We equip dinosaur parks, and one customer wants a young animal that walks among its visitors.
Please design a walking animatronic baby triceratops that we can deliver ready to run.

1. We need 40 a year. Our cost aim is 14,000 euros each at that volume.
2. It fits our van rack, 1.7 m long, 0.5 m wide and 0.75 m high, and weighs at most 30 kg, so that two people can lift it.
3. It walks on its own legs, without a cable, on level gravel paths with stones up to 20 mm. It moves at 0.15 m/s or more and can step sideways and turn.
4. It runs for 1.2 hours on a charge. Our chargers serve 29.6 V lithium packs with an XT30 plug. An attendant changes the pack on the path without tools.
5. Children stroke it, so it is soft to the touch. Seen from beside, no gap opens at the legs as it walks.
6. A visitor may lean on its back with 400 N.
7. Its mouth moves and it has a voice.
8. An operator walks nearby with a handset. It must stop from the handset, from a control on the animal, and when radio contact is lost. It is then down on the ground, with its drives dead, within 5 seconds.
9. It works outdoors in dry weather from 0 to 35 °C, in dust.
10. The head comes off whole. It mounts on four M4 screws in a 40 mm square, as on our other animals.
11. Our workshop can change one leg without taking the other three apart.

The designer's answer:

## What a foot has to carry

I size the legs for the full 30 kg. In a trot two feet carry the animal: 30 × 9.81 / 2 = 147 N each on average. At rest the feet stand about 55 mm ahead of their hips, so the hind feet carry 64 % of the load. When a visitor leans on the middle of the back, each hind foot takes 0.64 × (294 + 400) / 2 = 222 N.

Thigh and shank are both 213 mm long. The hips stand 300 mm high at rest and 355 mm at a trot. The levers below follow from this geometry.

| Axis | Trot, greatest | Trot, rms | Lean, standing | Drive, rated / peak |
|---|---|---|---|---|
| Hip roll | 147 N × 95.5 mm = 14 N m | 10 | 21 | 12 / 23.7 |
| Hip pitch | 147 N × 93 mm = 14 N m | 5 | 15 | 12 / 23.7 |
| Knee | 147 N × 169 mm = 25 N m | 15 | 222 N × 187 mm = 42 | 20 / 45 |

The lean exceeds the rated torque at all three axes, so the drives can hold it only for a short time.

## Choosing the layout

| Question | Choice | Alternative | Why it loses |
|---|---|---|---|
| How it moves | three driven axes per leg | hidden wheels | small wheels dig into gravel, and the feet would only pretend to walk |
| | | two axes per leg | a foot cannot be placed sideways |
| Knee drive | beside the hip, with a rod to the knee | at the knee | the drive is 88 mm across, the dressed hind knee 78 mm |
| Drive sizes | one drive, two gear sets | a larger drive for the knees | a second housing, motor and bearing at only 160 a year works against the cost aim |
| Skin | foam padding under a stretch hide | foam all over | the hide over the hips stretches by about half in a stride, which thick foam cannot follow |

Two roll drives lie side by side in each end of the trunk, on 93 mm centres. That leaves 5 mm between their bodies.

## One drive, twelve times

A flat outer-rotor motor gives 2 N m continuously and 6 N m at peak. A single planetary stage sits inside its stator.

- **Hips:** 18, 39 and 96 teeth give 6.33 to 1, so 2 × 6.33 × 0.95 = 12 N m.
- **Knees:** 12, 45 and 102 teeth give 9.5 to 1 on the same planet carrier. The linkage adds at least 1.2, so 2 × 9.5 × 1.2 × 0.9 = 20.5 N m, which I rate at 20. The hip set would give only 14 N m here, less than the trot's 15.

The angle sensor reads the rotor, so a hip reading repeats every 360 / 6.33 = 57°. The dressed hips swing 46° in pitch and 24° in roll, so the reading stays unique. The knees must start from a known pose, which is lying down.

A four-point bearing, 50 × 66 × 8 mm, carries each output. A foreleg puts about 22 N m of tilt on the roll bearing. That is 22 / 0.058 = 380 N across its ball circle, against a 5 kN rating.

## Getting torque to a slim knee

A 20 mm crank pulls a 24 mm lever on the shank through a rod in the hollow thigh. At the ends of travel the lever's arm shrinks to as little as 13.2 mm, so at 45 N m on the knee the rod carries 45 / 0.0132 = 3.4 kN. Its eyes are the weakest section, two walls of 2.5 × 8 mm, and see 85 MPa. The crank's own arm shrinks to about 4 mm there, so full motor current would more than double the rod's load, and the drivers must limit it near the ends. A lug in the thigh stops the crank before its dead centres.

## A soft body that can be leaned on

Four arched ribs, 3 mm thick, stand on the trunk's side walls and carry a spine strip. Between the two middle ribs a lean puts 200 N on each. As a pinned arch, the crown carries 0.14 × 200 N × 0.1365 m = 3.8 N m, which gives about 160 MPa at the rivet hole. The alloy yields at 193 MPa.

The padding has windows round the hips. A 1.2 mm latex hide on stretch net covers them, and stockings of the same cover the knees. The drivers hold the dressed legs to 12° of roll each way, 12 to 58° of pitch and 48 to 142° at the knee.

## Materials and processes at 40 a year

| Pieces | Material | Process and what it asks |
|---|---|---|
| Trunk, nose housing, hip covers, skull, jaw | PA12 | powder printing; no tooling, most threads by inserts |
| Drive housings, lids, roll mounts, thighs | aluminium 6061-T6 | milling; rounded inside corners, few set-ups |
| Hip housings, cranks, rods, shanks | aluminium 7075-T6 | milling |
| Knee mounts, planet carriers, carrier plates, rotor hubs | aluminium 7075-T6 | turning, then milling or drilling |
| Ring gears | 42CrMo4 | turning and broaching; teeth run right through |
| Suns, planets, linkage pins | 16MnCr5 | turning, hobbing for the gears, case-hardening, grinding |
| Ribs, spine strip, skid | aluminium 5052-H32, 3 mm | laser; ribs and skid are bent to 4 mm inside radius |
| Saddle | aluminium 6061-T6, 3 mm | laser; stays flat |
| Padding, sleeves, boots, head skin, tail, horns | self-skinning foam | moulding; colour goes in with the foam |
| Hide, stockings | latex (NR) on net | cured in moulds |
| Feet | rubber NR | pressing |

Motors, bearings, battery, jaw servo, loudspeaker, fans, camera and lidar are bought.

## Power, cables and stopping

The pack holds 29.6 × 8 = 237 Wh. At 160 W, 1.2 hours takes 192 Wh. The pack slides out of the left flank behind a zip while the animal lies down, once the left foreleg is out of its way.

Each leg has one cable chain that carries supply and data from roll to pitch to knee. At the pitch axis the cable coils round a 40 mm drum like a clock spring, so it winds instead of twisting.

An 80 mm belly fan blows in filtered air. At its free flow of 60 m³/h, air takes up 20 W per kelvin, so 160 W warms it by 8 K. The filter will raise that.

A run signal must be held high through the radio and a switch under the hide of the back. When it falls, the animal lies down on a skid with four rubber buffers, and a timer cuts the drives after 3 seconds.

## Building and servicing it

Each leg is built complete with its three drives, slid into the trunk's end and held by four M4 screws, one of which also holds the skid. Then come boards, nose, cover, battery, rib frame, head frame and skid. Padding, tail, leg sleeves, hide and face follow.

To change a leg, the workshop takes off the jacket, the rib frame with head and tail, the top cover and the skid, and for a foreleg also the nose. It then unplugs that leg's lead and cuts the tie that holds its hip cable in the trunk.

## Check against the brief

The model that follows still lacks the changes asked for below. It cannot be released before they are all in.

| Need | Verdict |
|---|---|
| 14,000 euros | Not costed; prices at 40 a year, with the stronger drives, must be gathered before release. One drive design, shared gear carriers and printed housings serve it |
| Rack size | Met: 1.50 m from tail to brow horns, about 0.40 m wide, 0.64 m high at a trot; the width is to be checked again with the stronger drives |
| 30 kg | Estimated at 21 kg, perhaps 24 kg with hide and frame, without the stronger drives that the lean asks for; to be weighed |
| 0.15 m/s | 110 mm a step in 0.6 s is 0.18 m/s; to be tested on gravel |
| Sideways steps, turning | Roll axes allow both; to be tested in the hide |
| 20 mm stones | Feet lift 40 mm, but the toes clear the ground by only 10 mm in stance, so a 20 mm stone strikes them. The boots' toes must rise by more than 20 − 10 = 10 mm; to be tested |
| 1.2 hours, charger | Capacity and plug met; consumption to be tested |
| Pack change | No tools, but the left foreleg must be swung aside. Lying down, its knee is only 162 − 213 × cos 58° − 46 = 3 mm off the ground, so it cannot swing forward; a free way out for the pack has to be worked out, then tested |
| Soft, no gap from beside | Soft outside met, except for the acrylic eyes and the metal skid under the belly; hide stretch to be tested. A slot inside each leg stays open for air, and a hand from below can reach it. Stretch net too fine for a finger must close it, and its airflow be tested; the eyes must be soft polyurethane, which contact adhesive holds, and the skid's bare metal faced with foam that leaves the fan's filter free |
| 400 N lean | Missed at the worst place: right over the rearmost rib, that rib reaches about 320 MPa and bends, the hind knees need 51 N m against a peak of 45, and the hind hips 26 N m in roll against 23.7. A thicker rib cures only the first. Pressed straight onto the stop switch, 400 N also bends the spine strip, which sees about 340 MPa at the switch's hole. The ribs must be 5 mm thick, with a wider bend: 320 × (3/5)² = 115 MPa. The spine strip, 30 mm wide, can stay 3 mm thick once the switch's 16.2 mm hole is gone: 340 × (30 − 16.2) / 30 = 156 MPa. Hip and knee drives must be rated for at least 26 and 51 N m, as a lean can last, and the hips for 26 / 95.5 = 0.27 N m more with each millimetre by which longer knee drives set the legs outward; the drives' size, weight and cost have to be worked out. These torques are for four feet on the ground; a lean in mid-trot rests on two and must be calculated as well |
| Mouth and voice | Met: the jaw opens 25°, with a 10 W loudspeaker |
| Stop within 5 s | Drives cut 3 s after the run signal falls, so the radio must notice a lost handset within 5 − 3 = 2 s; that time is not set yet. The descent is to be tested |
| Dry, dusty, 35 °C | To be tested for heat, for dust in the drives and fans, and for run time at 0 °C, where the pack gives less; it is not waterproof |
| Head mount | Pattern met, but the jaw servo's lead plugs in under the back, so the jacket must be opened first. The lead needs a plug at the neck flange; key access under the neck skin to be tested |
| Leg change | Met for drives and links, which stay assembled in the other legs; pulling the jacket over the dressed legs is to be tested |

Some further weak spots remain. The joints have no brakes, so with all power gone the animal sinks onto its buffers, and onto any hand or foot below. Each driver must short its motor's windings when power fails, to slow the fall; its speed and force have to be tested. A lean on the middle of the back presses the stop switch, and the animal goes down under the visitor. The switch must move to where a lean on the back cannot press it. The costume blinds the camera and lidar under the neck, so the operator steers by sight.

design.py (build123d, millimetres) builds the pieces and their assembly, and ends with product, the parts list, where each made piece names the folder of its shop programs. Its other words: bodies: what moves as one, the first standing still; joins: how the copies of a body hold; joints: a tree, each at 0 in the pose drawn; loops: pins that close a linkage; couples: gears, screws, belts and cables; springs: their two ends; order: each copy with the way it comes from, and how far; show: about six seconds of the product at work; slings: cloth or cord fast to two bodies; bends: pressed aside as the other moves; yearly: how many are made in a year; spec: the ratings, loads, sizes and flows of such a product; drives: what moves each axis; balances: it walks, flies, swims or balances; harnesses: wires and cables with their ends, holds and runs, cut to length; tolerances: datums, sizes and fits that matter, by piece. Part 1 of 4:

FILE: design.py
"""Walking animatronic baby triceratops: a twelve-axis quadruped carrier in a costume of foam and stretch hide, with a driven jaw."""
import functools
import math
from bisect import bisect
from itertools import accumulate

from build123d import *


# ---------------------------------------------------------------- skeleton
HIP_X, HIP_Z = 193.5, 300  # hip centres, fore and aft of the middle, and above the ground
ROLL_Y = 46.5  # roll axes, to each side
LEG_OUT = 95.5  # roll axis to leg plane
THIGH, SHANK, FOOT_R = 213, 213, 22
LEGS = {"FR": (1, -1), "FL": (1, 1), "RR": (-1, -1), "RL": (-1, 1)}  # end (front +), side (left +)
ROLL_IN = {1: 4, -1: 0}  # the forelegs lean inward
PITCH = {"FR": 36, "FL": 39, "RR": 41, "RL": 34}  # from hanging straight down, knee rearward
ROLL_RANGE = 48
PITCH_RANGE = {1: (-90, 200), -1: (-30, 260)}
KNEE_RANGE = (48, 156)
GAIT_LIMITS = {"roll": (-12, 12), "pitch": (12, 58), "knee": (48, 142)}  # the drivers hold the dressed robot to these, lying down included; the costume is cut for them
JAW_RANGE = 25

# ---------------------------------------------------------------- costume
# Rows: x, half width, bottom, top, fullness (2 is an ellipse), height of the widest line.
# Folds: height (a crease is negative), half width, and their line in side view.
TAIL_SEAM, NECK_SEAM = -392, 352
BODY_ROWS = [
    (-818, 2, 203, 207, 2, 205), (-812, 8, 195, 215, 2, 205), (-780, 17, 185, 227, 2, 206), (-710, 32, 176, 256, 2, 215),  # tail's end
    (-620, 48, 175, 297, 2, 235), (-540, 62, 188, 335, 2, 258), (-460, 79, 193, 369, 2, 275), (-392, 104, 189, 401, 2.1, 285),
    (-335, 146, 184, 430, 2.3, 295), (-265, 178, 183, 456, 2.4, 305), (-185, 188, 182, 472, 2.4, 308), (-95, 184, 168, 480, 2.3, 305),
    (0, 186, 146, 477, 2.25, 300), (100, 184, 142, 472, 2.3, 298), (190, 186, 147, 456, 2.45, 292), (250, 168, 160, 437, 2.4, 290),
    (300, 124, 179, 423, 2.2, 294), (352, 96, 196, 411, 2.1, 300), (400, 88, 200, 405, 2.1, 302)]
BODY_FOLDS = [
    (-6, 9, [(-372, 372), (-386, 330), (-392, 280), (-388, 225)]), (-3, 7, [(-408, 350), (-420, 300), (-418, 240)]),  # tail root
    (-2, 7, [(-455, 350), (-466, 290), (-462, 225)]), (-2, 7, [(-505, 325), (-514, 270), (-510, 215)]),
    (-2, 7, [(-565, 305), (-572, 250), (-566, 205)]), (-1.5, 7, [(-630, 275), (-636, 230), (-630, 190)]),
    (-5, 8, [(-362, 362), (-315, 396), (-255, 420), (-170, 428), (-70, 424)]), (4, 11, [(-360, 380), (-305, 416), (-245, 437), (-150, 444), (-60, 441)]),  # over the haunch
    (11, 60, [(-215, 335), (-175, 310)]), (9, 50, [(205, 335), (215, 300)]), (7, 32, [(-325, 335), (-315, 300)]),  # muscles
    (-6, 7, [(-330, 268), (-280, 280), (-225, 284), (-165, 272)]), (-7, 7, [(120, 306), (165, 312), (215, 306), (268, 318)]),  # where the sleeves fold under
    (-6, 10, [(-92, 375), (-80, 320), (-80, 270), (-86, 228)]),  # flank
    (4, 12, [(-45, 405), (-38, 340), (-42, 270)]), (4, 12, [(2, 410), (8, 340), (0, 265)]), (4, 12, [(48, 408), (52, 350), (42, 290)]),  # ribs
    (-9, 12, [(128, 345), (108, 300), (78, 255), (52, 215)]), (-14, 30, [(95, 250), (60, 200)]),  # armpit
    (-4, 8, [(140, 402), (200, 400), (255, 378)]), (-7, 10, [(290, 350), (296, 300), (288, 250), (268, 205)]),  # shoulder
    (-3, 7, [(-130, 398), (-40, 404), (40, 402), (120, 388)]), (-3, 7, [(-50, 432), (50, 432), (170, 418)]), (-3, 8, [(-78, 222), (-30, 200), (30, 192)]),  # wrinkles along the back, and the belly's sag
    (-3, 7, [(316, 385), (324, 310), (318, 235)])]
BACK_RIDGES = [(0, 7, 9), (30, 4, 8), (58, 4, 8)]  # offset from the spine, height, half width
SCUTE_PITCH = 42
HIDE_T = 1.2
PADDING_FOLD = 14  # least half width of a crease in the foam
TAPE_T, TAPE_SIZE = 2.5, (50, 20)  # mated hook-and-loop tape
RIB_R, RIB_CENTRE = 138, 322
BODY_ROOM = [(TAIL_SEAM - 1, 312, 60), (-320, 314, 98), (-255, 320, 118), (-140, RIB_CENTRE, RIB_R + TAPE_T), (140, RIB_CENTRE, RIB_R + TAPE_T), (250, 303, 118), (310, 304, 100), (NECK_SEAM + 1, 312, 80)]  # x, centre height, radius
HAUNCH_R, HAUNCH_SUNK = {1: 70, -1: 80}, 4  # muscle pads, which turn with the thighs under the hide
HAUNCH_ROOM, LEG_ROOM, GROIN = 30, 4, (-70, -35)  # the padding's room round them for the hip's roll, and beside the legs at the ends of their swing; the hide's open slot inside each leg
STOCKING_TOP, ANKLE, ANKLE_LAP = 92, 150, 10  # a stocking of hide runs over the knee, from the fold under the haunch to the ankle's crease
SKIN_GAP = 1.5
THIGH_SLEEVE = {
    1: [(-20, 2, -2, 2), (-10, 18, -22, 22), (25, 36, -50, 50), (70, 50, -68, 54), (STOCKING_TOP, 52, -69, 52), (115, 52, -66, 50), (165, 48, -55, 47)],
    -1: [(-10, 2, -2, 2), (0, 18, -22, 22), (35, 34, -50, 46), (STOCKING_TOP, 46, -72, 41), (125, 46, -68, 36), (170, 41, -50, 35)]}
THIGH_FOLDS = {
    1: [(-3, 6, [(62, -60), (52, -10), (30, 35)]), (-2.5, 5, [(140, 45), (150, 5), (170, -25)])],
    -1: [(-3, 6, [(78, -55), (84, -10), (78, 35)]), (-3, 5, [(158, 35), (172, 0), (186, -22)]), (-2, 5, [(135, 35), (146, 0)])]}
KNEE_PAD = {1: 46, -1: 39}
LEG_HOLE = {  # the line on which a sleeve comes out of the hide, in side view along the thigh; the armpit leaves the elbow room for its stride
    1: [(252, -58), (220, -77), (180, -80), (140, -76), (100, -74), (74, -60), (55, -30), (46, 0), (48, 25), (58, 42), (80, 51), (110, 52), (140, 48), (158, 52)],
    -1: [(190, -47), (155, -57), (125, -69), (92, -70), (68, -53), (50, -29), (41, 0), (43, 22), (52, 41), (68, 46), (95, 42), (122, 38)]}
SHANK_SLEEVE = {  # the soles rise, so that the toes stay 10 clear of the ground through a stride
    1: [(60, 44, -42, 48), (115, 39, -30, 48), (ANKLE, 38, -24, 50), (175, 39, -20, 55), (200, 43, -16, 62), (222, 43, -3, 66), (238, 34, 20, 64), (246, 16, 36, 56), (248, 2, 44, 48)],
    -1: [(60, 38, -32, 46), (115, 34, -26, 44), (ANKLE, 33, -22, 44), (175, 35, -20, 46), (198, 39, -17, 52), (219, 40, -6, 56), (233, 31, 12, 54), (241, 14, 28, 46), (243, 2, 35, 39)]}
SHANK_FOLDS = [(-2.5, 5, [(42, -40), (54, 0), (74, 42)]), (-2, 5, [(126, -26), (122, 15), (130, 50)]), (-2.5, 5, [(178, -18), (172, 18), (176, 55)])]
TOE_GAPS, TOE_FROM = (-13, 13), 205
BOOT_GRIP = 0.2  # the boot is stretched over the shank by this, all round
HEAD_ROWS = [
    (NECK_SEAM, 96, 196, 411, 2.1, 300), (400, 87, 200, 405, 2.2, 302), (455, 84, 203, 406, 2.3, 310), (500, 80, 195, 408, 2.4, 318), (540, 68, 193, 409, 2.7, 318),
    (572, 53, 197, 396, 2.6, 300), (594, 39, 201, 358, 2.3, 275), (609, 28, 201, 304, 2.2, 255), (622, 17, 207, 280, 2, 248), (629, 7, 228, 264, 2, 248), (630, 2, 244, 252, 2, 248)]
EYE_AT, EYE_WAY = (547, 50, 353), (0.4, 1, 0.2)  # middle of its back, and where it looks
EYE_D, EYE_RIM, EYE_H = 32, 6, 15
HEAD_FOLDS = [
    (-5, 6, [(366, 330), (368, 270), (372, 215)]), (-2.5, 5, [(398, 290), (404, 215)]), (-2.5, 5, [(432, 280), (440, 212)]), (-4, 8, [(478, 270), (466, 210)]),  # throat
    (8, 9, [(524, 362), (534, 380), (553, 384), (570, 370)]), (4, 6, [(526, 342), (542, 327), (562, 328), (574, 345)]), (-5, 15, [(550, 354), (553, 354)]),  # brow, lid, socket
    (10, 20, [(492, 318), (508, 296)]), (-4, 6, [(516, 372), (518, 325), (526, 270)]), (5, 20, [(540, 262), (552, 250)]),  # cheekbone, furrow, cheek
    (-7, 7, [(586, 306), (594, 294)]), (3, 6, [(578, 320), (594, 318), (604, 298)]), (-4, 4, [(570, 232), (596, 250), (620, 262)])]  # nostril and the beak's root
FRILL_RIM = [(312, 0, 574), (314, 58, 559), (326, 108, 512), (346, 136, 438), (372, 131, 372), (406, 113, 324), (452, 76, 296), (462, 36, 290), (462, 0, 290)]
FRILL_ROOT = [(0, 388), (22, 386), (40, 376), (50, 358), (54, 340), (52, 322), (42, 310), (20, 305), (0, 305)]  # half width and height, inside the head
FRILL_ROOT_X = (420, 535)  # behind and in front
FRILL_BACK = [(0, 0), (0.5, -6), (0.86, -15), (0.97, -11)]  # share of the way from root to rim, and how far forward of that line
FRILL_FRONT = [(1, 0), (0.975, 10), (0.9, 7), (0.75, -7), (0.5, -20), (0.25, -20), (0, 0)]
FRILL_FOLDS = [(8, 13, [(362, 478), (400, 436), (455, 408), (505, 396)]), (-6, 20, [(385, 400), (430, 365)]), (-5, 16, [(362, 520), (385, 488)]),
               (4, 10, [(400, 335), (445, 318), (485, 318)])]
FRILL_SEAM = [(452, 270), (449, 312), (450, 335), (455, 355), (469, 375), (485, 390), (504, 401), (505, 430), (560, 430), (560, 270)]  # it ends where it is 3 thick
BROW_HORN = [(0, 0, 26), (2, 18, 23.5), (11, 46, 19.5), (30, 85, 14), (48, 121, 8.5), (55, 144, 3)]  # forward, along, radius
NOSE_HORN = [(0, 0, 15), (0, 12, 12.5), (-2, 32, 7.5), (-6, 52, 2)]
BROW_AT, BROW_LEAN = (553, 34, 405), 35
NOSE_AT, NOSE_LEAN = (611, 0, 289), 69
STUD_R, STUD_LONG, STUD_SUNK = 10.5, 25, 7
STUDS = [((312, 0, 572), (-0.3, 0, 1)), ((314, 58, 557), (-0.3, 0.45, 0.9)), ((326, 106, 511), (-0.3, 0.85, 0.5)), ((346, 134, 438), (-0.2, 1, 0)),
         ((372, 129, 372), (-0.1, 1, -0.45)), ((406, 112, 325), (-0.1, 0.75, -0.7))]  # place and direction, middle and left
CHEEK_STUD = ((480, 92, 287), (0, 0.65, -0.75))
JAW_AT, JAW_HEEL, JAW_HALF = (505, 236), 46, 38  # hinge, radius behind it, half width between the cheeks
MOUTH_LINE = [(545, 244), (570, 234), (584, 220), (588, 180)]
BEAK_LINE = [(594, 180), (590, 222), (598, 248), (618, 264), (640, 268), (640, 180)]
LINER_TOP = 58
INNER_FLAT = {1: [(0, -28), (STOCKING_TOP, -32), (146, -39), (166, -60)], -1: [(0, -28), (STOCKING_TOP, -32), (112, -60)]}  # the sleeves are thinner where they swing past the trunk
GROIN_FLOOR = (-120, 208)  # behind this x the belly's padding is thick enough for tape up to this height
BELLY_TAPES, SKID_TAPES, TAIL_TAPE, THIGH_TAPE = [(-320, 197, 0), (-190, 196, 0), (160, 168, 0), (225, 171, 0), (318, 199, 24)], [(5, 176), (85, 176)], (78, 287), (90, -12)
FLANK_WALL, FLANK = 14, (-345, 275, 190, 350)  # the flanks' padding is this thin: from, to, bottom, top
BATTERY_WAY, ZIP_WAY = (0, 150, 96, 20), (-25, 200, 24, 3)  # the opening in the left padding, and the zip in the hide over it: middle, length, height, corner

# ---------------------------------------------------------------- fits and screws
LEAD = 0.3  # lead-in chamfers
SLIP = 0.04  # pilots and bonded seats, off the shaft
PIN_PRESS, BEARING_PRESS = 0.03, 0.012  # seats of pins; N7 and k6 seats of ball bearings in aluminium, and N6 seats of drawn cups in steel
BOND = 0.1  # room for epoxy in printed seats
PITCH_OF = {2.5: 0.45, 3: 0.5, 4: 0.7, 6: 1}
CLEAR = {2.5: 2.7, 3: 3.4, 4: 4.5, 6: 6.6}
CAP_HEAD = {2.5: (4.5, 2), 3: (5.5, 2.5), 4: (7, 3)}  # ISO 4762: head, key
BUTTON_HEAD = {3: (5.7, 2), 4: (7.6, 2.5), 6: (10.5, 4)}  # ISO 7380
SINK_D = 6.8  # ISO 10642 M3
DOWEL_D, DOWEL_L = 3, 8  # ISO 2338
DOWEL_SLIP, DOWEL_DEEP = 3.1, 4.6  # the hole that slips over it

# ---------------------------------------------------------------- joint drive: z along its axis, the output face at 0
DRIVE_D, DRIVE_BORE, DRIVE_FRONT, DRIVE_SPLIT, DRIVE_BACK = 88, 85, -2, -30, -42
LUG_CIRCLE, LUG_R, BLEND = 91, 3, 4.5
MOUNT_ANGLES, LID_ANGLES, LID_TAP = range(30, 360, 60), (60, 240), 9.5
MAIN_BORE, MAIN_OD, MAIN_W = 50, 66, 8  # four-point thin-section bearing
MAIN_SEAT, MAIN_RELIEF, MAIN_SHOULDER = -MAIN_W, 62, 53  # its floor, and the diameters that touch one ring each
HOUSING_FLOOR, BOSS_D, BOSS_END, RELIEF = -4.5, 70, -10.4, 0.4
STATOR_BORE, STATOR_OD, STATOR_TOP, STATOR_END, WINDING = 58, 76, -13, -23, 2.3
STATOR_SLIP = 0.12  # off its seat, which swells by 0.05 when the ring gear is pressed in
ROTOR_ID, ROTOR_OD, YOKE_ID = 77, 84, 81
HUB_TOP, HUB_WEB, HUB_END, HUB_BOSS = -24.4, -26, -28, 18
HUB_WINDOW, HUB_WINDOW_AT = 19, 25
MODULE, BACKLASH, TEETH_SUM = 0.5, 0.03, 57  # of sun and planet: both gear sets run on the same carrier
GEARS = {"roll": "hip", "pitch": "hip", "knee": "knee"}
SUN_TEETH, SHIFT = {"hip": 18, "knee": 12}, {"hip": 0.3, "knee": 0.4}
PLANET_TEETH = {gears: TEETH_SUM - teeth for gears, teeth in SUN_TEETH.items()}
RING_TEETH = {gears: 2 * TEETH_SUM - teeth for gears, teeth in SUN_TEETH.items()}
GEAR_RATIO = {gears: 1 + RING_TEETH[gears] / teeth for gears, teeth in SUN_TEETH.items()}  # 6.33 and 9.5
PLANET_AT = MODULE * TEETH_SUM / 2
SPLINE_TOP, SPLINE_ADDENDUM, SPLINE_PRESS, SPLINE_LEAD = -18.4, 0.1, 0.02, 0.8  # the sun's teeth run on, cut down, as a spline that is pressed into the rotor's hub
PLANET_ANGLES, POST_ANGLES = (0, 120, 240), (60, 180, 300)
GEAR_W, GEAR_END = 8, -17.7
RING_SEAT, RING_PRESS, RING_LEDGE, RING_LEAD, RING_ADDENDUM = 55, 0.07, 52.5, 0.5, 0.8
RING_KNURL = 4  # width of a straight knurl, DIN 82 RAA 0.8, on the half that enters last: it holds the ring's 34 N m when the housing is hot
PIN_D, PIN_L, PIN_SLIP, NEEDLE_OD = 4, 15.8, 4.03, 8  # HK0408 in an N6 bore, on an h5 pin
CARRIER_BACK, POST_END, POST_AT, POST_D, POST_TAP = -9.5, -17.9, 18, 9, 8
PLATE_D, PLATE_T, PLATE_BOSS, PLATE_LIP, PLATE_BORE = 45, 4, 24, 1, 19
SEAL_LAND = PLATE_D + 0.5  # the housing closes round the plate as a gap seal between the gears' grease and the motor
SHAFT_D, SMALL_OD, SMALL_W, SMALL_INNER, SMALL_FLOAT = 5, 16, 5, 8.5, 0.3  # bearing 625, sealed, on the sun
HUB_D, HUB_OD, HUB_INNER, HUB_SHOULDER, HUB_SLIP = 12, 21, 14.9, 14, 0.02  # bearing 6801, sealed, bonded on the hub
SHAFT_END, SHAFT_COLLAR, SHAFT_SHOULDER = -28.5, 7.5, CARRIER_BACK + 0.1
MAGNET_D, MAGNET_T, MAGNET_SUNK = 4, 3, 1
OUT_CIRCLE, OUT_PILOT, OUT_DOWEL = 30, 14, -17  # six M4, the pilot's bore, the dowel's place on x
PILOT_H, OUT_COUNTERBORE = 2, 7.5
LID_BORE, LID_FLOOR, LID_SPIGOT, LID_PILOT, LID_SCREW_SEAT = 82, -40.5, 1.4, 10, -38.5
PCB_T, DRIVER_D, DRIVER_Z = 1.6, 80, -33
DRIVER_HOLES = [(26, 25), (26, -25), (-36, 0)]
PHASE_X, PHASE_PITCH, PHASE_WAY = 44.4, 2.8, (46.8, 11.4)  # the motor's leads; reach and width of their channel
PHASE_HOLE = 1.5
PLUG_X, PLUG_Y = -13, 23  # mouths of the two bus sockets
LID_WINDOW = (-26, 18, 18)  # from, to, width
HEAT_PAD = (26, 15, 34, -36.8)  # middle, length, width, face
HEAT_PAD_T = 1.5  # the transistors squeeze it to 1.2
LID_SEAL_D, LID_SEAL_T, LID_SEAL_HOLE = 84, 1, (7, 14, 5)  # each cable's hole: middle, length, width

# ---------------------------------------------------------------- leg
ROLL_OUT_X = 135.5  # output face of the roll drives
PITCH_OUT = 26  # roll axis to the pitch drive's output face
MOUNT_T, MOUNT_W, MOUNT_SCREW_Y, MOUNT_TAP = 8, 44, 14, 12
FLANGE_D, FLANGE_LUG = 89, 3.5
HIP_FOOT_X, HIP_FOOT_T, HIP_ARM = ROLL_OUT_X - HIP_X, 9, (-51.5, -45, -8)  # arm: back, front, underside
CHAMBER_FLOOR, CHAMBER_TOP, CABLE_ANGLE = 2, 9.6, 300  # the ring in which the knee's cable coils, and its way out
COVER_AT, COVER_ANGLES, COVER_R = 52.5, (-110, 110), (50.5, 52.3)
WAY_OUT, COVER_TIE = CABLE_ANGLE + 10, -39  # where the knee's cable is tied to the cover
COVER_END, COVER_BAR = -46, (-44, 4, 8)  # bar: face, thickness, width
DRUM_D, DRUM_TOP, KNEE_MOUNT_H, KNEE_MOUNT_SEAT = 40, 10, 16, 9
KNEE_SLOT = (27.5, 13, 70)  # radius, width, degrees
KNEE_SLOT_ANGLE, KNEE_POCKET_ANGLES = 285, (45, 165)  # the cable's slot, and two blind pockets: the mount closes the knee drive's lid
KNEE_TIE, KNEE_TIE_HOLE, KNEE_TIE_POCKET = (345, 23, 29), 3, (5.5, 12)  # for the cable's tie: angle and radii of its holes; width and floor of the pocket for its head
CRANK, LEVER, LEVER_ANGLE = 20, 24, 168
CRANK_D, CRANK_T, CRANK_SEAT, CRANK_WAIST = 56, 7.3, 2.8, 42
CRANK_SWING, STOP_HALF, STOP_R, STOP_FACE = 77, 15, 22, -11  # a lug in the thigh stops the crank just past the knee's range, short of both dead centres
PIVOT_D, ROD_PIN_L, KNEE_PIN_L = 7.98, 16, 26  # 8 f7, as wrapped bushes ask
BUSH_OD, ROD_T, ROD_W, ROD_EYE = 10, 8, 8, 15
THIGH_HALF, THIGH_ROOM, THIGH_SKIN = 13.5, 9, 2
THIGH_HUB = 35
THIGH_BEAM = [(0, -32.5), (194, -32.5), (227, -11), (227, 13), (185, 13), (155, 8), (52, 8), (15, 24), (0, 24)]
THIGH_CHANNEL = [(0, -29.5), (185, -29.5), (185, -60), (250, -60), (250, 40), (142, 40), (142, 5), (51, 5), (10, 22), (0, 22)]
THIGH_SCREWS = [(-35, 0), (75, 8), (130, 8), (55, -32.5), (120, -32.5), (175, -32.5)]
THIGH_DOWELS = [(102, 8), (148, -32.5)]
THIGH_SCREW_SEAT, THIGH_COUNTERBORE, THIGH_TAP = 10.3, 6, 7.5
THIGH_POCKET = (124, -12, 136, 26)  # middle and size
SHANK_T, FORK_W, FORK_END, SHANK_WEB = 15.8, 8.6, 13, 4
SHANK_END = SHANK + 9
SHANK_TOP, SHANK_UNDER = [(0, 11.5), (105, 18), (SHANK_END, 7)], [(0, -11.5), (80, -2.5), (138, -6), (SHANK_END, -6)]
SHANK_FLUTE = [(32, 3.8), (105, 8.4), (165, 5.3)]
FOOT_TOP, SHANK_TOE_R = 7, 6  # the foot caps the shank's rounded end
FOOT_SEAT, FOOT_SCREW_SEAT, FOOT_SPACER = -6, -14, (6, 10, 1)  # spacer: diameter, flange and its thickness

# ---------------------------------------------------------------- trunk: its origin at hip height
TRUNK_L, TRUNK_W, TRUNK_H, TRUNK_R, TRUNK_WALL = 288, 196, 114, 14, 2.5
TRUNK_TOP = TRUNK_H / 2
COLLAR_WALL, COLLAR_L, LIMITER_D = 4, 50, 6
BULKHEAD_T, BULKHEAD_BORE = 6, 99  # behind the roll mounts: they keep the trunk's open ends square under the drives' torque
MOUNT_H = TRUNK_H - 2 * COLLAR_WALL
MOUNT_X = ROLL_OUT_X + DRIVE_FRONT + MOUNT_T / 2
HATCH, COVER_SIZE, COVER_T = (184, 148), (208, 164), 2
COVER_SCREWS = [(x, y) for x in (-98, 98) for y in (-74, 74)]
BATTERY_W, BATTERY_H, BATTERY_END, PACK_VOLTS = 120, 76, -67, 29.6
BATTERY_Z = TRUNK_WALL - TRUNK_TOP
DECK_Z = BATTERY_Z + BATTERY_H + 0.5 + TRUNK_WALL
DOCK_Z, DOCK_SCREW = -20, 12.5
LATCH_ROOT, LATCH_AT, LATCH_TIP = 58, 88, 114  # along y: the arms' root, their barbs, and the tabs that stand out of the trunk
LATCH_H, LATCH_T, LATCH_SLIT, LATCH_CATCH = 20, 2.5, 4, 1.5
PULL_SIZE, CHARGE_AT = (76, 24, 12), (36, 5)  # the pack's handle, and its charging socket
BOARD_SIZE, BOARD_Y, BOARD_Z = (124, 92), -9, 30
INLET_PINS = [(3.6, -33), (-3.6, -33)]  # XT60
BOARD_HOLES = [(x, y) for x in (-57, 57) for y in (-41, 41)]
MODULE_SIZE, MODULE_Y, LEG_SOCKET_Y = (45, 40, 4), 10.5, 20
SINK_H, SINK_BASE, SINK_FINS, SINK_FIN = 20, 3, 11, 1.2
FAN_X, FAN_WALL, FAN_Z = 15.5, (46, 52), 41  # both fans stand behind a wall and blow along the sink's fins
INTAKE, INTAKE_Z, OUTLET_Y = (62, 8), (29, 39), -29  # slots in the flank behind them, and in the cover beyond the sink
TIE_BAR, TIE_Y = (136.5, 44, 3), 6  # place along x, underside, thickness
NOSE_SCREWS = [(x, y) for x in (112, 130) for y in (-17, 17)]
NOSE_BEAM, NOSE_BOX = (106, 48, 60), (256, 326, 76, -24)  # beam: start, width, top; box: from, to, width, underside
NOSE_WALL, NOSE_TIES = 2, (230, 165)
NOSE_RIB, NOSE_RIB_T = [(127, 0), (127, 9), (150, 9), (250, 0)], 3  # on both edges of the beam
LIDAR_X, LIDAR_D, LIDAR_H, LIDAR_PITCH = 291, 60, 48, 36
CAMERA_Z, CAMERA_SIZE, CAMERA_PITCH = 25, 30, 22

# ---------------------------------------------------------------- costume frame: heights above the ground
SHEET_T, BEND_R = 3, 4
SADDLE_SIZE, SADDLE_T, SADDLE_Z = (250, 140), 3, HIP_Z + 62
SADDLE_TOP, RIVET_GRIP = SADDLE_Z + SADDLE_T, SADDLE_T + SHEET_T
SADDLE_SCREWS = [(x, y) for x in (-115, 115) for y in (-34, 34)]
RIB_X, RIB_W, RIB_TOE, RIVET_Y = (-100, -35, 35, 100), 20, 50, 60
RIB_PAD, RIB_TAPE = (89, 97), (28, 78)  # the trunk's pads under the feet; the angles between which tape lies on the arch
SPINE_SIZE, SPINE_Z, RIVET_HOLE = (220, 30), RIB_CENTRE + RIB_R, 4.2
TUBE, TUBE_WALL, TUBE_FROM, NECK_X = 20, 3, -250, 400
TUBE_Z = SADDLE_TOP + TUBE / 2
NECK_PLATE, NECK_Z, NECK_PITCH = (58, 66, 6), 356, 40
NECK_SCREWS = [(y, z) for y in (-NECK_PITCH / 2, NECK_PITCH / 2) for z in (-NECK_PITCH / 2, NECK_PITCH / 2)]
TAIL_DROOP, TAIL_ROD_D, TAIL_ROD_L = 18, 6, 520
SOCKET_D, SOCKET_L, SOCKET_DEPTH, SOCKET_FLANGE, SOCKET_SCREW = 16, 53, 45, (36, 4), 40
SHOW_SIZE, SHOW_X, SHOW_POST = (72, 60), 62, 25
SHOW_HOLES = [(x, y) for x in (-31, 31) for y in (-25, 25)]
SPEAKER_X, SPEAKER_FLANGE = -62, 0.8
SKULL_ROWS = [(NECK_SEAM - 1, 56, 232, 395), (NECK_X, 52, 234, 392), (500, 44, 238, 386), (560, 28, 268, 360)]  # x, half width, bottom, top
SKULL_WALL, SKULL_BACK, SKULL_OPEN = 2, 6, (452, 266)  # its underside is open ahead of this x and below this height
SERVO_Z, SERVO_Y, JAW_ARM = 312, -12, 16
SERVO_CASE, SERVO_HOLES = (40.4, 20, -26.7, 10), [(x, y) for x in (-34.85, 14.65) for y in (-5, 5)]  # standard hobby servo
SERVO_MID, SERVO_ARM_TOP = -10.1, 19
JAW_PIN, JAW_BUSH, JAW_KNUCKLE, JAW_FLOOR, LINK_T, LINK_EYE = (4, 40), 5.5, 14, 224, 5, 4.1
SPRING_AT, SPRING_D, SPRING_WIRE, SPRING_L, SPRING_FREE, SPRING_COILS = (474, -9), 8, 0.6, 39, 44, 11
SHOW_LEAD, NECK_LEAD = (0, -45), 10  # where the show circuit's lead passes the cover, and the jaw's lead below the flange's middle
SKID_X, SKID_HALF, SKID_Z, SKID_FLANGE = (-44, 124), 52, 158, 18  # the robot lies on it: its floor's ends, half width and underside
SKID_SIDE = [(SKID_X[0], SKID_Z), (SKID_X[1], SKID_Z), (SKID_X[1], 190), (TRUNK_L / 2, 222), (TRUNK_L / 2, HIP_Z - TRUNK_TOP), (-TRUNK_L / 2, HIP_Z - TRUNK_TOP), (-TRUNK_L / 2, 222), (SKID_X[0], 178)]
SKID_WINDOWS, SKID_WINDOW, SKID_HOLE = [(x, 207) for x in (-30, 30, 90)], (48, 28), 5
BUFFERS, BUFFER_D, BUFFER_H, BUFFER_TAP = [(x, y) for x in (-30, 110) for y in (-34, 34)], 20, 20, 9
BELLY_FAN_AT, GRILLE_SLOT, GRILLE_PITCH = (40, 0, SKID_Z + SHEET_T), 7, 10  # it blows filtered air in, which leaves past the drives at the legs
FILTER_SIZE, FILTER_T = (100, 88), 10

# ---------------------------------------------------------------- bought units, from their data sheets
FAN_S = 30  # side of the square frame
FAN_T = 10  # depth of the frame
FAN_P = 24  # pitch of the four screw holes
FAN_HOLE = 3.2  # screw hole
FAN_FL = 5  # thickness of each of the two flanges
FAN_BORE = 27.6  # air duct's inner diameter
FAN_HUB = 16  # rotor hub's diameter
FAN_BLADES = 7  # blades
FAN_ARMS = 3  # struts that hold the motor
FAN_ARM = 1.8  # depth of the struts
FAN_WIRE = 1.0  # lead's outer diameter
BELLY_FAN_S, BELLY_FAN_T, BELLY_FAN_P, BELLY_FAN_HOLE, BELLY_FAN_FL, BELLY_FAN_BORE, BELLY_FAN_HUB = 80, 25, 71.5, 4.3, 8, 76, 32  # the same sizes of a standard 80 mm fan
STOP_BARREL, STOP_DEEP, STOP_BEZEL, STOP_CAP, STOP_HIGH, STOP_STROKE = 16, 30, 22, 30, 12, 3  # the stop switch: its barrel and depth, its cap and height
HEXAGON_STANDOFF_M = 4  # thread, major diameter
HEXAGON_STANDOFF_L = 60  # length
HEXAGON_STANDOFF_AF = 7  # width across flats
HEXAGON_STANDOFF_DEPTH = 10  # thread depth from each end; half of L where it runs right through
SPEAKER_FRAME_W = 78  # frame's width, both ways
SPEAKER_FRAME_DEEP = 34  # depth behind the flange
SPEAKER_FRAME_CUT = 73  # cut-out
SPEAKER_FRAME_PITCH = 63  # between the screw holes, both ways
SPEAKER_FRAME_HOLE = 4  # screw hole
SPEAKER_FRAME_TRAY = 20  # basket depth
SPEAKER_FRAME_MAG = 50  # magnet diameter
SPEAKER_FRAME_MAG_T = 8  # magnet thickness
SPEAKER_FRAME_MAG_ID = 22  # magnet's hole
SPEAKER_FRAME_PLATE = 3  # thickness of each steel plate at the magnet


# ================================================================ frames
def knee_bend(leg):
    """The bend that sets this leg's foot on the ground."""
    roll, pitch = math.radians(ROLL_IN[LEGS[leg][0]]), math.radians(PITCH[leg])
    drop = (HIP_Z - FOOT_R - LEG_OUT * math.sin(roll)) / math.cos(roll)
    return PITCH[leg] + math.degrees(math.acos((drop - THIGH * math.cos(pitch)) / SHANK))


def hip_frame(end, side):
    """Where roll and pitch axes cross, rolled with the hip."""
    return Pos(end * HIP_X, side * ROLL_Y, HIP_Z) * Rot(-side * ROLL_IN[end], 0, 0)


def thigh_frame(end, side, pitch):
    """In the leg plane: x runs from hip to knee, y to the left, z the way the shank folds."""
    return hip_frame(end, side) * Pos(0, side * LEG_OUT, 0) * Rot(0, 90 + pitch, 0)


def thigh_at(leg):
    return thigh_frame(*LEGS[leg], PITCH[leg])


def shank_at(leg):
    return thigh_at(leg) * Pos(THIGH, 0, 0) * Rot(0, -knee_bend(leg), 0)


FLAT = Rot(90, 0, 0)  # lays a link that is drawn in its own x-y plane into the leg plane
OVER = Rot(180, 0, 0)
TRUNK = Pos(0, 0, HIP_Z)
TAIL = Pos(TUBE_FROM, 0, TUBE_Z) * Rot(0, -90 - TAIL_DROOP, 0)  # z runs down the tail rod
NECK = Plane((NECK_X, 0, NECK_Z), x_dir=(0, 1, 0), z_dir=(-1, 0, 0)).location
SERVO = Plane((JAW_AT[0], SERVO_Y, SERVO_Z), x_dir=(1, 0, 0), z_dir=(0, 1, 0)).location
JAW = Plane((JAW_AT[0], 0, JAW_AT[1]), x_dir=(1, 0, 0), z_dir=(0, 1, 0)).location


def polar(r, angle):
    return r * math.cos(math.radians(angle)), r * math.sin(math.radians(angle))


def around(d, angles):
    return [polar(d / 2, a) for a in angles]


def aimed(place, way, side=1):
    """A frame at that place with its z that way, mirrored to the right side by side = -1."""
    return Plane((place[0], side * place[1], place[2]), z_dir=(way[0], side * way[1], way[2])).location


ARM_TIP = polar(JAW_ARM, 180 - JAW_RANGE / 2)  # of the servo's arm and the jaw's lever, which stay parallel
ROD = round(math.hypot(THIGH, LEVER * math.cos(math.radians(54)) - math.sqrt(CRANK ** 2 - (LEVER * math.sin(math.radians(54))) ** 2)), 1)  # shares the crank's swing evenly


def linkage(leg):
    """Angles of crank and rod against the thigh."""
    x, y = polar(LEVER, knee_bend(leg) + LEVER_ANGLE)
    far = math.hypot(THIGH + x, y)
    crank = math.degrees(math.atan2(y, THIGH + x) - math.acos((CRANK ** 2 + far ** 2 - ROD ** 2) / (2 * CRANK * far)))
    px, py = polar(CRANK, crank)
    return crank, math.degrees(math.atan2(y - py, THIGH + x - px))


def rod_at(leg):
    crank, rod = linkage(leg)
    return thigh_at(leg) * FLAT * Pos(*polar(CRANK, crank)) * Rot(0, 0, rod)


def outboard(leg):
    """Turns z in the leg plane away from the trunk."""
    return OVER if LEGS[leg][1] > 0 else Pos()


def drive_at(leg, axis):
    end, side = LEGS[leg]
    if axis == "roll":
        return Plane((end * ROLL_OUT_X, side * ROLL_Y, HIP_Z), x_dir=(0, side, 0), z_dir=(end, 0, 0)).location
    if axis == "pitch":
        return hip_frame(end, side) * Plane((0, side * PITCH_OUT, 0), x_dir=(end, 0, 0), z_dir=(0, side, 0)).location
    return thigh_at(leg) * FLAT * Rot(0, 0, 90) * outboard(leg) * Pos(0, 0, -THIGH_HALF - DRIVE_FRONT)


def output_at(leg, axis):
    if axis == "roll":
        return drive_at(leg, "pitch") * hip_foot().location
    if axis == "pitch":
        return drive_at(leg, "knee") * Pos(0, 0, DRIVE_BACK - KNEE_MOUNT_H)
    return thigh_at(leg) * FLAT * Rot(0, 0, linkage(leg)[0]) * outboard(leg) * Pos(0, 0, -THIGH_HALF - DRIVE_FRONT)


def hip_foot():
    return Plane((HIP_FOOT_X, 0, -PITCH_OUT), x_dir=(0, 0, 1), z_dir=(1, 0, 0))


def output_turn(leg, axis):
    way = Plane(drive_at(leg, axis).inverse() * output_at(leg, axis)).x_dir
    return math.degrees(math.atan2(way.Y, way.X))


def rotor_at(leg, axis):
    return drive_at(leg, axis) * Rot(0, 0, GEAR_RATIO[GEARS[axis]] * output_turn(leg, axis))


def planet_ratio(axis):
    return -RING_TEETH[GEARS[axis]] / PLANET_TEETH[GEARS[axis]]


def planets_at(leg, axis):
    return [output_at(leg, axis) * Rot(0, 0, a) * Pos(PLANET_AT, 0, GEAR_END) * Rot(0, 0, planet_ratio(axis) * output_turn(leg, axis)) for a in PLANET_ANGLES]


# ================================================================ sketches and features
def half_section(points):
    """A turned outline from (diameter, z) pairs."""
    with BuildSketch(Plane.XZ) as sketch:
        Polygon(*[(d / 2, z) for d, z in points], align=None)
    return sketch.sketch


def corners(builder):
    """The vertices at which the outline has a kink."""
    found, sketch = [], builder.sketch_local
    for vertex in sketch.vertices():
        ways = [e.tangent_at(t) for e in sketch.edges() for t in (0, 1) if (e @ t - Vector(vertex)).length < 1e-5]
        if abs(ways[0].dot(ways[-1])) < 0.9995:
            found.append(vertex)
    return found


def rounds(places, d, z0, z1, plane=Plane.XY):
    """Cylinders between two heights: bosses, or holes if taken away."""
    return [plane * Pos(x, y, min(z0, z1)) * Solid.make_cylinder(d / 2, abs(z1 - z0)) for x, y in places]


def bores(places, d, mouth, floor, lead=LEAD, plane=Plane.XY):
    """Holes with a lead-in at the mouth."""
    way = math.copysign(lead, floor - mouth)
    tool = Solid.revolve(half_section([(0, mouth), (d + 2 * lead, mouth), (d, mouth + way), (d, floor), (0, floor)]).face(), 360, Axis.Z)
    return [plane * Pos(x, y) * tool for x, y in places]


def spigot(d, root, tip, plane=Plane.XY):
    way = math.copysign(LEAD, tip - root)
    return plane * Solid.revolve(half_section([(0, root), (d - SLIP, root), (d - SLIP, tip - way), (d - SLIP - 2 * LEAD, tip), (0, tip)]).face(), 360, Axis.Z)


def block(x0, x1, y0, y1, z0, z1):
    return Pos(min(x0, x1), min(y0, y1), min(z0, z1)) * Solid.make_box(abs(x1 - x0), abs(y1 - y0), abs(z1 - z0))


def slab(sketch, z0, z1):
    return [Solid.extrude(Pos(0, 0, z0) * face, (0, 0, z1 - z0)) for face in sketch.faces()]


def sector(inner, outer, middle, half):
    """Part of a ring between two radii, half an angle to each side of its middle."""
    with BuildSketch() as sketch:
        Polygon((0, 0), *(polar(2 * outer, middle + k * half / 2) for k in range(-2, 3)), align=None)
        Circle(outer, mode=Mode.INTERSECT)
        Circle(inner, mode=Mode.SUBTRACT)
    return sketch.sketch


CENTRE = [(0, 0)]
MOUNT_HOLES = around(LUG_CIRCLE, MOUNT_ANGLES)
LID_HOLES = around(LUG_CIRCLE, LID_ANGLES)
OUT_HOLES = around(OUT_CIRCLE, MOUNT_ANGLES)
POSTS = around(2 * POST_AT, POST_ANGLES)
PINS = around(2 * PLANET_AT, PLANET_ANGLES)
COVER_HOLES = around(2 * COVER_AT, COVER_ANGLES)
KNEE_TIE_HOLES = [polar(r, KNEE_TIE[0]) for r in KNEE_TIE[1:]]
THIGH_MOUNT_HOLES = around(LUG_CIRCLE, [a + 90 for a in MOUNT_ANGLES])


# ================================================================ joint drive
def gear_outline(teeth, shift, addendum=1, dedendum=1.25, thinned=BACKLASH):
    """Involute teeth of 20 degrees, the first on +x."""
    alpha, r = math.radians(20), MODULE * teeth / 2
    base, tip, root = r * math.cos(alpha), r + MODULE * (addendum + shift), r - MODULE * (dedendum - shift)
    involute = lambda a: math.tan(a) - a
    half = lambda at: math.degrees((math.pi / 2 + 2 * shift * math.tan(alpha) - thinned / MODULE) / teeth + involute(alpha) - involute(math.acos(min(base / at, 1))))
    edges = []
    for k in range(teeth):
        rise, fall = ([polar(at, 360 * k / teeth + way * half(at)) for at in (root, (root + tip) / 2, tip)] for way in (-1, 1))
        edges += [Edge.make_three_point_arc(*rise), Edge.make_line(rise[2], fall[2]), Edge.make_three_point_arc(*fall[::-1]), Edge.make_line(fall[0], polar(root, 360 * (k + 1) / teeth - half(root)))]
    return Face(Wire(edges))


@functools.cache
def drive_outline():
    with BuildSketch() as outline:
        Circle(DRIVE_D / 2)
        with Locations(*MOUNT_HOLES, *LID_HOLES):
            Circle(LUG_R)
        Polygon((PHASE_WAY[0] + 1.5, -6.5), (PHASE_WAY[0] + 1.5, 6.5), (40, 14.5), (40, -14.5), align=None)
        fillet(corners(outline), BLEND)
    return outline.sketch


def phase_way(start):
    with BuildSketch() as way:
        with Locations((start, 0)):
            RectangleRounded(PHASE_WAY[0] - start, PHASE_WAY[1], 3.5, align=(Align.MIN, Align.CENTER))
    return way.sketch


def make_drive_housing():
    with BuildPart() as housing:
        add(slab(drive_outline(), DRIVE_SPLIT, DRIVE_FRONT))
        add(bores(CENTRE, DRIVE_BORE, DRIVE_SPLIT, HOUSING_FLOOR), mode=Mode.SUBTRACT)
        add(slab(phase_way(30), DRIVE_SPLIT, HOUSING_FLOOR), mode=Mode.SUBTRACT)
        revolve(half_section([(0, HOUSING_FLOOR), (BOSS_D, HOUSING_FLOOR), (BOSS_D, BOSS_END), (STATOR_BORE + 2, BOSS_END), (STATOR_BORE + 2, STATOR_TOP), (0, STATOR_TOP)]), Axis.Z)
        add(spigot(STATOR_BORE - STATOR_SLIP + SLIP, STATOR_TOP, STATOR_END))
        add(bores(CENTRE, MAIN_OD - BEARING_PRESS, DRIVE_FRONT, MAIN_SEAT), mode=Mode.SUBTRACT)
        add(rounds(CENTRE, MAIN_RELIEF, MAIN_SEAT, MAIN_SEAT - RELIEF), mode=Mode.SUBTRACT)
        add(bores(CENTRE, RING_SEAT, MAIN_SEAT - RELIEF, GEAR_END), mode=Mode.SUBTRACT)
        add(rounds(CENTRE, RING_LEDGE, GEAR_END, GEAR_END - RELIEF) + rounds(CENTRE, SEAL_LAND, GEAR_END, DRIVE_SPLIT), mode=Mode.SUBTRACT)
        add(rounds(MOUNT_HOLES, CLEAR[3], DRIVE_FRONT, DRIVE_SPLIT) + rounds(LID_HOLES, 3, DRIVE_SPLIT, DRIVE_SPLIT + LID_TAP), mode=Mode.SUBTRACT)
    return housing.part


def make_drive_lid():
    board_top = DRIVER_Z - PCB_T
    with BuildSketch() as room:  # between the board's bosses and the pad that cools its transistors
        Circle(LID_BORE / 2)
        with Locations(*[Pos(x, y) * Rot(0, 0, math.degrees(math.atan2(y, x))) * Pos(10, 0) for x, y in DRIVER_HOLES]):
            SlotCenterToCenter(20, 6, mode=Mode.SUBTRACT)
        fillet(corners(room), 2.2)
    with BuildSketch() as deep:
        add(room.sketch)
        with Locations((HEAT_PAD[0] - HEAT_PAD[1] / 2, 0)):
            Rectangle(LID_BORE, LID_BORE, align=(Align.MIN, Align.CENTER), mode=Mode.SUBTRACT)
        fillet(corners(deep), BLEND)
    with BuildSketch() as windows:
        with Locations(*[((LID_WINDOW[0] + LID_WINDOW[1]) / 2, y) for y in (-PLUG_Y, PLUG_Y)]):
            RectangleRounded(LID_WINDOW[1] - LID_WINDOW[0], LID_WINDOW[2], BLEND)
    with BuildPart() as lid:
        add(slab(drive_outline(), DRIVE_BACK, DRIVE_SPLIT))
        add(spigot(DRIVE_BORE, DRIVE_SPLIT, DRIVE_SPLIT + LID_SPIGOT))
        add(slab(phase_way(36), DRIVE_BACK, 0), mode=Mode.SUBTRACT)
        add(rounds(CENTRE, LID_BORE, 0, board_top), mode=Mode.SUBTRACT)
        add(slab(room.sketch, board_top, HEAT_PAD[3]), mode=Mode.SUBTRACT)
        add(slab(deep.sketch, HEAT_PAD[3], LID_FLOOR), mode=Mode.SUBTRACT)
        add(slab(windows.sketch, DRIVE_BACK, 0), mode=Mode.SUBTRACT)
        add(bores(CENTRE, LID_PILOT, DRIVE_BACK, LID_FLOOR), mode=Mode.SUBTRACT)
        add(rounds(MOUNT_HOLES + LID_HOLES, CLEAR[3], DRIVE_BACK, DRIVE_SPLIT) + rounds(DRIVER_HOLES, 2.5, DRIVE_BACK, board_top), mode=Mode.SUBTRACT)
        with BuildSketch(Plane.XY.offset(DRIVE_BACK)):  # scallops for the closing screws' heads
            with Locations(*[Rot(0, 0, a) * Pos(LUG_CIRCLE / 2 + 3.5, 0) for a in LID_ANGLES]):
                Circle(6.5)
        extrude(amount=LID_SCREW_SEAT - DRIVE_BACK, mode=Mode.SUBTRACT)
    return lid.part


def make_lid_seal():
    """Closes the lid's windows and lead channel. It is slit so that it goes round the cables after they are plugged."""
    x, long, wide = LID_SEAL_HOLE
    with BuildPart() as seal:
        with BuildSketch() as outline:
            Circle(LID_SEAL_D / 2)
            Rectangle(PHASE_WAY[0] + 1.5, PHASE_WAY[1] + 3, align=(Align.MIN, Align.CENTER))
            fillet(corners(outline), 1.5)
            with Locations((x, -PLUG_Y), (x, PLUG_Y)):
                SlotOverall(long, wide, mode=Mode.SUBTRACT)
                Rectangle(LID_SEAL_D, 0.4, align=(Align.MIN, Align.CENTER), mode=Mode.SUBTRACT)
        extrude(amount=LID_SEAL_T)
    return seal.part


def ring_gear(gears):
    d = RING_SEAT + RING_PRESS
    with BuildPart() as ring:
        Cylinder(d / 2, GEAR_W, align=(Align.CENTER, Align.CENTER, Align.MIN))
        chamfer(ring.edges().filter_by(GeomType.CIRCLE), RING_LEAD)
        extrude(ring_gaps(gears), amount=GEAR_W, dir=(0, 0, 1), mode=Mode.SUBTRACT)
    return ring.part


def ring_gaps(gears):
    return gear_outline(RING_TEETH[gears], -SHIFT[gears], 1.25, RING_ADDENDUM, -BACKLASH)


def planet_gear(gears):
    with BuildPart() as planet:
        extrude(gear_outline(PLANET_TEETH[gears], -SHIFT[gears]), amount=GEAR_W, dir=(0, 0, 1))
        add(bores(CENTRE, NEEDLE_OD - BEARING_PRESS, GEAR_W, 0), mode=Mode.SUBTRACT)
    return planet.part


def sun_tips(gears, addendum=1):
    return MODULE * (SUN_TEETH[gears] + 2 * (addendum + SHIFT[gears]))


def sun_face(gears):
    """Where the teeth end. Those that would reach the bearing's seal stand back behind a collar."""
    return SHAFT_SHOULDER if sun_tips(gears) < SHAFT_COLLAR else GEAR_END + GEAR_W


def sun_gear(gears):
    with BuildPart() as sun:
        add(rounds(CENTRE, SHAFT_D, SHAFT_SHOULDER, CARRIER_BACK + SMALL_W))
        chamfer(sun.edges().sort_by(Axis.Z)[-1], LEAD)
        if sun_face(gears) < SHAFT_SHOULDER:
            add(rounds(CENTRE, SHAFT_COLLAR, sun_face(gears), SHAFT_SHOULDER))
        add(slab(gear_outline(SUN_TEETH[gears], SHIFT[gears]), SHAFT_END, sun_face(gears)))
        add(ring(sun_tips(gears, SPLINE_ADDENDUM), HUB_D, SHAFT_END, SPLINE_TOP), mode=Mode.SUBTRACT)
        add(rounds(CENTRE, MAGNET_D + 0.1, SHAFT_END, SHAFT_END + MAGNET_SUNK), mode=Mode.SUBTRACT)
    return sun.part


def make_planet_carrier():
    seat = MAIN_BORE + BEARING_PRESS
    with BuildPart() as carrier:
        revolve(half_section([(0, 0), (seat - 2 * LEAD, 0), (seat, -LEAD), (seat, MAIN_SEAT), (MAIN_SHOULDER, MAIN_SEAT), (MAIN_SHOULDER, CARRIER_BACK), (0, CARRIER_BACK)]), Axis.Z)
        add(rounds(POSTS, POST_D, CARRIER_BACK, POST_END))
        add(bores(CENTRE, OUT_PILOT, 0, CARRIER_BACK), mode=Mode.SUBTRACT)
        add(bores(CENTRE, SMALL_OD - BEARING_PRESS, CARRIER_BACK, CARRIER_BACK + SMALL_W + SMALL_FLOAT), mode=Mode.SUBTRACT)
        add(rounds(OUT_HOLES, 4, 0, CARRIER_BACK) + bores(PINS, PIN_D - PIN_PRESS, CARRIER_BACK, 0) + rounds(POSTS, 3, POST_END, POST_END + POST_TAP), mode=Mode.SUBTRACT)
        add(bores([(OUT_DOWEL, 0)], DOWEL_D, 0, -DOWEL_L / 2), mode=Mode.SUBTRACT)
    return carrier.part


def make_carrier_plate():
    back, boss = POST_END - PLATE_T, POST_END - SMALL_W - PLATE_LIP
    with BuildPart() as plate:
        revolve(half_section([(PLATE_BORE, POST_END), (PLATE_D, POST_END), (PLATE_D, back), (PLATE_BOSS, back), (PLATE_BOSS, boss), (PLATE_BORE, boss)]), Axis.Z)
        add(bores(CENTRE, HUB_OD - BEARING_PRESS, POST_END, POST_END - SMALL_W), mode=Mode.SUBTRACT)
        add(bores(PINS, PIN_SLIP, POST_END, back) + bores(POSTS, CLEAR[3], back, POST_END, (SINK_D - CLEAR[3]) / 2), mode=Mode.SUBTRACT)
    return plate.part


def hub_bore(gears):
    """The spline: tight on tips and flanks, clear of the roots."""
    with BuildSketch() as bore:
        add(gear_outline(SUN_TEETH[gears], SHIFT[gears], thinned=BACKLASH + SPLINE_PRESS / 2))
        Circle((sun_tips(gears, SPLINE_ADDENDUM) - SPLINE_PRESS) / 2, mode=Mode.INTERSECT)
        Circle(sun_tips(gears, -1) / 2)
    return bore.sketch


def rotor_hub(gears):
    shoulder = POST_END - SMALL_W
    with BuildPart() as hub:
        add(spigot(YOKE_ID, HUB_END, HUB_WEB))
        add(rounds(CENTRE, HUB_BOSS, HUB_WEB, HUB_TOP) + rounds(CENTRE, HUB_SHOULDER, HUB_TOP, shoulder))
        add(spigot(HUB_D - HUB_SLIP + SLIP, shoulder, SPLINE_TOP))
        add(rounds(around(2 * HUB_WINDOW_AT, MOUNT_ANGLES), HUB_WINDOW, HUB_END, HUB_TOP) + slab(hub_bore(gears), HUB_END, SPLINE_TOP), mode=Mode.SUBTRACT)
        add(bores(CENTRE, sun_tips(gears, -1) - 0.2, SPLINE_TOP, HUB_END, SPLINE_LEAD), mode=Mode.SUBTRACT)
    return hub.part


def make_ring_gear():
    return ring_gear("hip")


def make_knee_ring_gear():
    return ring_gear("knee")


def make_planet_gear():
    return planet_gear("hip")


def make_knee_planet_gear():
    return planet_gear("knee")


def make_sun_gear_shaft():
    return sun_gear("hip")


def make_knee_sun_gear_shaft():
    return sun_gear("knee")


def make_rotor_hub():
    return rotor_hub("hip")


def make_knee_rotor_hub():
    return rotor_hub("knee")


def driver_outline():
    with BuildSketch() as outline:
        Circle(DRIVER_D / 2)
        RectangleRounded(PHASE_WAY[0] - 0.5, PHASE_WAY[1] - 1.6, 2.4, align=(Align.MIN, Align.CENTER))
        fillet(corners(outline), 1)
    return outline.sketch


def socket_pegs(x, y, way=1):
    """Holes for the pegs of a Micro-Fit 43650 socket whose mouth is at this place."""
    return rounds([(x - 4.6 * way, y + side) for side in (-2.35, 2.35)], 3, 0, PCB_T)

def make_driver_board():
    with BuildPart() as board:
        extrude(driver_outline(), amount=PCB_T)
        add(rounds(DRIVER_HOLES, CLEAR[2.5], 0, PCB_T) + socket_pegs(PLUG_X, PLUG_Y) + socket_pegs(PLUG_X, -PLUG_Y), mode=Mode.SUBTRACT)
        add(rounds([(PHASE_X, k * PHASE_PITCH) for k in (-1, 0, 1)], PHASE_HOLE, 0, PCB_T), mode=Mode.SUBTRACT)
    return board.part


def make_thermal_pad():
    with BuildPart() as pad:
        with BuildSketch():
            RectangleRounded(HEAT_PAD[1] - 1, HEAT_PAD[2], 1)
        extrude(amount=HEAT_PAD_T)
    return pad.part


def make_stator():
    with BuildPart() as stator:
        revolve(half_section([(STATOR_BORE, STATOR_TOP), (62, STATOR_TOP), (63, STATOR_TOP + WINDING), (73, STATOR_TOP + WINDING), (74, STATOR_TOP), (STATOR_OD, STATOR_TOP),
                              (STATOR_OD, STATOR_END), (74, STATOR_END), (73, STATOR_END - WINDING), (63, STATOR_END - WINDING), (62, STATOR_END), (STATOR_BORE, STATOR_END)]), Axis.Z)
        add([Rot(0, 0, 5 + a) * block(32, 40, -0.4, 0.4, 0, DRIVE_SPLIT) for a in range(0, 360, 10)], mode=Mode.SUBTRACT)
        add(block(35.5, PHASE_X + 1.2, -4.2, 4.2, STATOR_TOP + 1.2, STATOR_TOP + 3.6))  # terminal tab, in front of the rotor
    return stator.part


def make_magnet_rotor():
    with BuildPart() as rotor:
        revolve(half_section([(ROTOR_ID, STATOR_TOP + 0.4), (ROTOR_OD, STATOR_TOP + 0.4), (ROTOR_OD, HUB_END), (YOKE_ID, HUB_END), (YOKE_ID, HUB_WEB), (YOKE_ID - 2, HUB_WEB),
                              (YOKE_ID - 2, STATOR_END - 0.4), (ROTOR_ID, STATOR_END - 0.4)]), Axis.Z)
    return rotor.part


def output_fixing(seat, top, plane=Plane.XY):
    """Holes for the six screws and the dowel of a drive's output, counterbored from seat to top."""
    holes = rounds(OUT_HOLES, CLEAR[4], 0, seat, plane) + (rounds(OUT_HOLES, OUT_COUNTERBORE, seat, top, plane) if top > seat else [])
    return holes + bores([(OUT_DOWEL, 0)], DOWEL_SLIP, 0, DOWEL_DEEP, plane=plane)


# ================================================================ leg
def make_roll_mount():
    face = DRIVE_FRONT + MOUNT_T
    with BuildPart() as mount:
        with BuildSketch(Plane.XY.offset(DRIVE_FRONT)) as outline:
            Circle(FLANGE_D / 2)
            with Locations(*MOUNT_HOLES):
                Circle(FLANGE_LUG)
            Rectangle(MOUNT_W, MOUNT_H)
            fillet(corners(outline), BLEND)
        extrude(amount=MOUNT_T)
        add(bores(CENTRE, MAIN_OD + SLIP, DRIVE_FRONT, 0) + rounds(CENTRE, MAIN_RELIEF, 0, CHAMBER_FLOOR) + rounds(CENTRE, 76, CHAMBER_FLOOR, face), mode=Mode.SUBTRACT)
        add(rounds(MOUNT_HOLES, 3, DRIVE_FRONT, face), mode=Mode.SUBTRACT)
        for way in (1, -1):
            add(rounds([(x, face - MOUNT_T / 2) for x in (-MOUNT_SCREW_Y, MOUNT_SCREW_Y)], 4, way * MOUNT_H / 2, way * (MOUNT_H / 2 - MOUNT_TAP), Plane.XZ), mode=Mode.SUBTRACT)
    return mount.part


def make_hip_housing():
    back, front, under = HIP_ARM
    with BuildPart() as hip:
        with BuildSketch(Plane.XY.offset(DRIVE_FRONT)) as outline:
            Circle(FLANGE_D / 2)
            with Locations(*MOUNT_HOLES):
                Circle(FLANGE_LUG)
            with Locations(*[Rot(0, 0, a) * Pos(COVER_AT - 8, 0) for a in COVER_ANGLES]):
                SlotCenterToCenter(16, 7)
            Rectangle(-back, MAIN_SHOULDER, align=(Align.MAX, Align.CENTER))
            fillet([v for v in corners(outline) if v.X > back + 1], BLEND)
        extrude(amount=CHAMBER_TOP - DRIVE_FRONT)
        add(block(back, HIP_FOOT_X + HIP_FOOT_T, -MAIN_SHOULDER / 2, MAIN_SHOULDER / 2, -PITCH_OUT, DRIVE_FRONT))
        add(block(back, front, -MAIN_SHOULDER / 2, MAIN_SHOULDER / 2, under, DRIVE_FRONT))
        add(rounds(CENTRE, MAIN_SHOULDER, 0, HIP_FOOT_T, hip_foot()))
        add(spigot(OUT_PILOT, 0, -PILOT_H, hip_foot()))
        add(output_fixing(HIP_FOOT_T, HIP_FOOT_T, hip_foot()), mode=Mode.SUBTRACT)
        add(bores(CENTRE, MAIN_OD + SLIP, DRIVE_FRONT, 0) + rounds(CENTRE, MAIN_RELIEF, 0, CHAMBER_FLOOR) + rounds(CENTRE, DRIVE_BORE, CHAMBER_FLOOR, CHAMBER_TOP), mode=Mode.SUBTRACT)
        add(rounds(MOUNT_HOLES, 3, DRIVE_FRONT, CHAMBER_TOP) + rounds(COVER_HOLES, 3, DRIVE_FRONT, CHAMBER_TOP), mode=Mode.SUBTRACT)
        with BuildSketch(Plane.XY.offset(DRIVE_FRONT)):  # the cable's way out
            with Locations(Rot(0, 0, CABLE_ANGLE) * Pos(50, 0)):
                RectangleRounded(24, 30, BLEND)
        extrude(amount=CHAMBER_TOP - DRIVE_FRONT, mode=Mode.SUBTRACT)
    return hip.part


def make_hip_cover():
    face, thick, wide = COVER_BAR
    with BuildPart() as cover:
        revolve(Rot(0, 0, COVER_ANGLES[0]) * half_section([(2 * COVER_R[0], DRIVE_FRONT), (2 * COVER_R[1], DRIVE_FRONT), (2 * COVER_R[1], COVER_END), (2 * COVER_R[0], COVER_END)]),
                Axis.Z, COVER_ANGLES[1] - COVER_ANGLES[0])
        add(block(-60, -11, -60, 60, DRIVE_FRONT - 4, -60), mode=Mode.SUBTRACT)
        add(rounds(COVER_HOLES, 8, DRIVE_FRONT, DRIVE_FRONT - 4))
        add(block(-6, COVER_R[0] + thick, -wide / 2, wide / 2, face, face - thick))  # the hip's cable is tied to this bar
        add(block(COVER_R[0] + 1, COVER_R[0] + thick, -wide / 2, wide / 2, face, DRIVE_FRONT))
        add(rounds(COVER_HOLES, CLEAR[3], DRIVE_FRONT, DRIVE_FRONT - 4), mode=Mode.SUBTRACT)
        add([Rot(0, 0, WAY_OUT) * block(45, 55, y - 1.5, y + 1.5, COVER_TIE - 3, COVER_TIE + 3) for y in (-3.5, 3.5)], mode=Mode.SUBTRACT)
    return cover.part


KNEE_MOUNT_PROFILE = [(MAIN_SHOULDER, 0), (MAIN_SHOULDER, CHAMBER_FLOOR), (DRUM_D, CHAMBER_FLOOR), (DRUM_D, DRUM_TOP), (LUG_CIRCLE + 2 * LUG_R, DRUM_TOP), (LUG_CIRCLE + 2 * LUG_R, KNEE_MOUNT_H)]
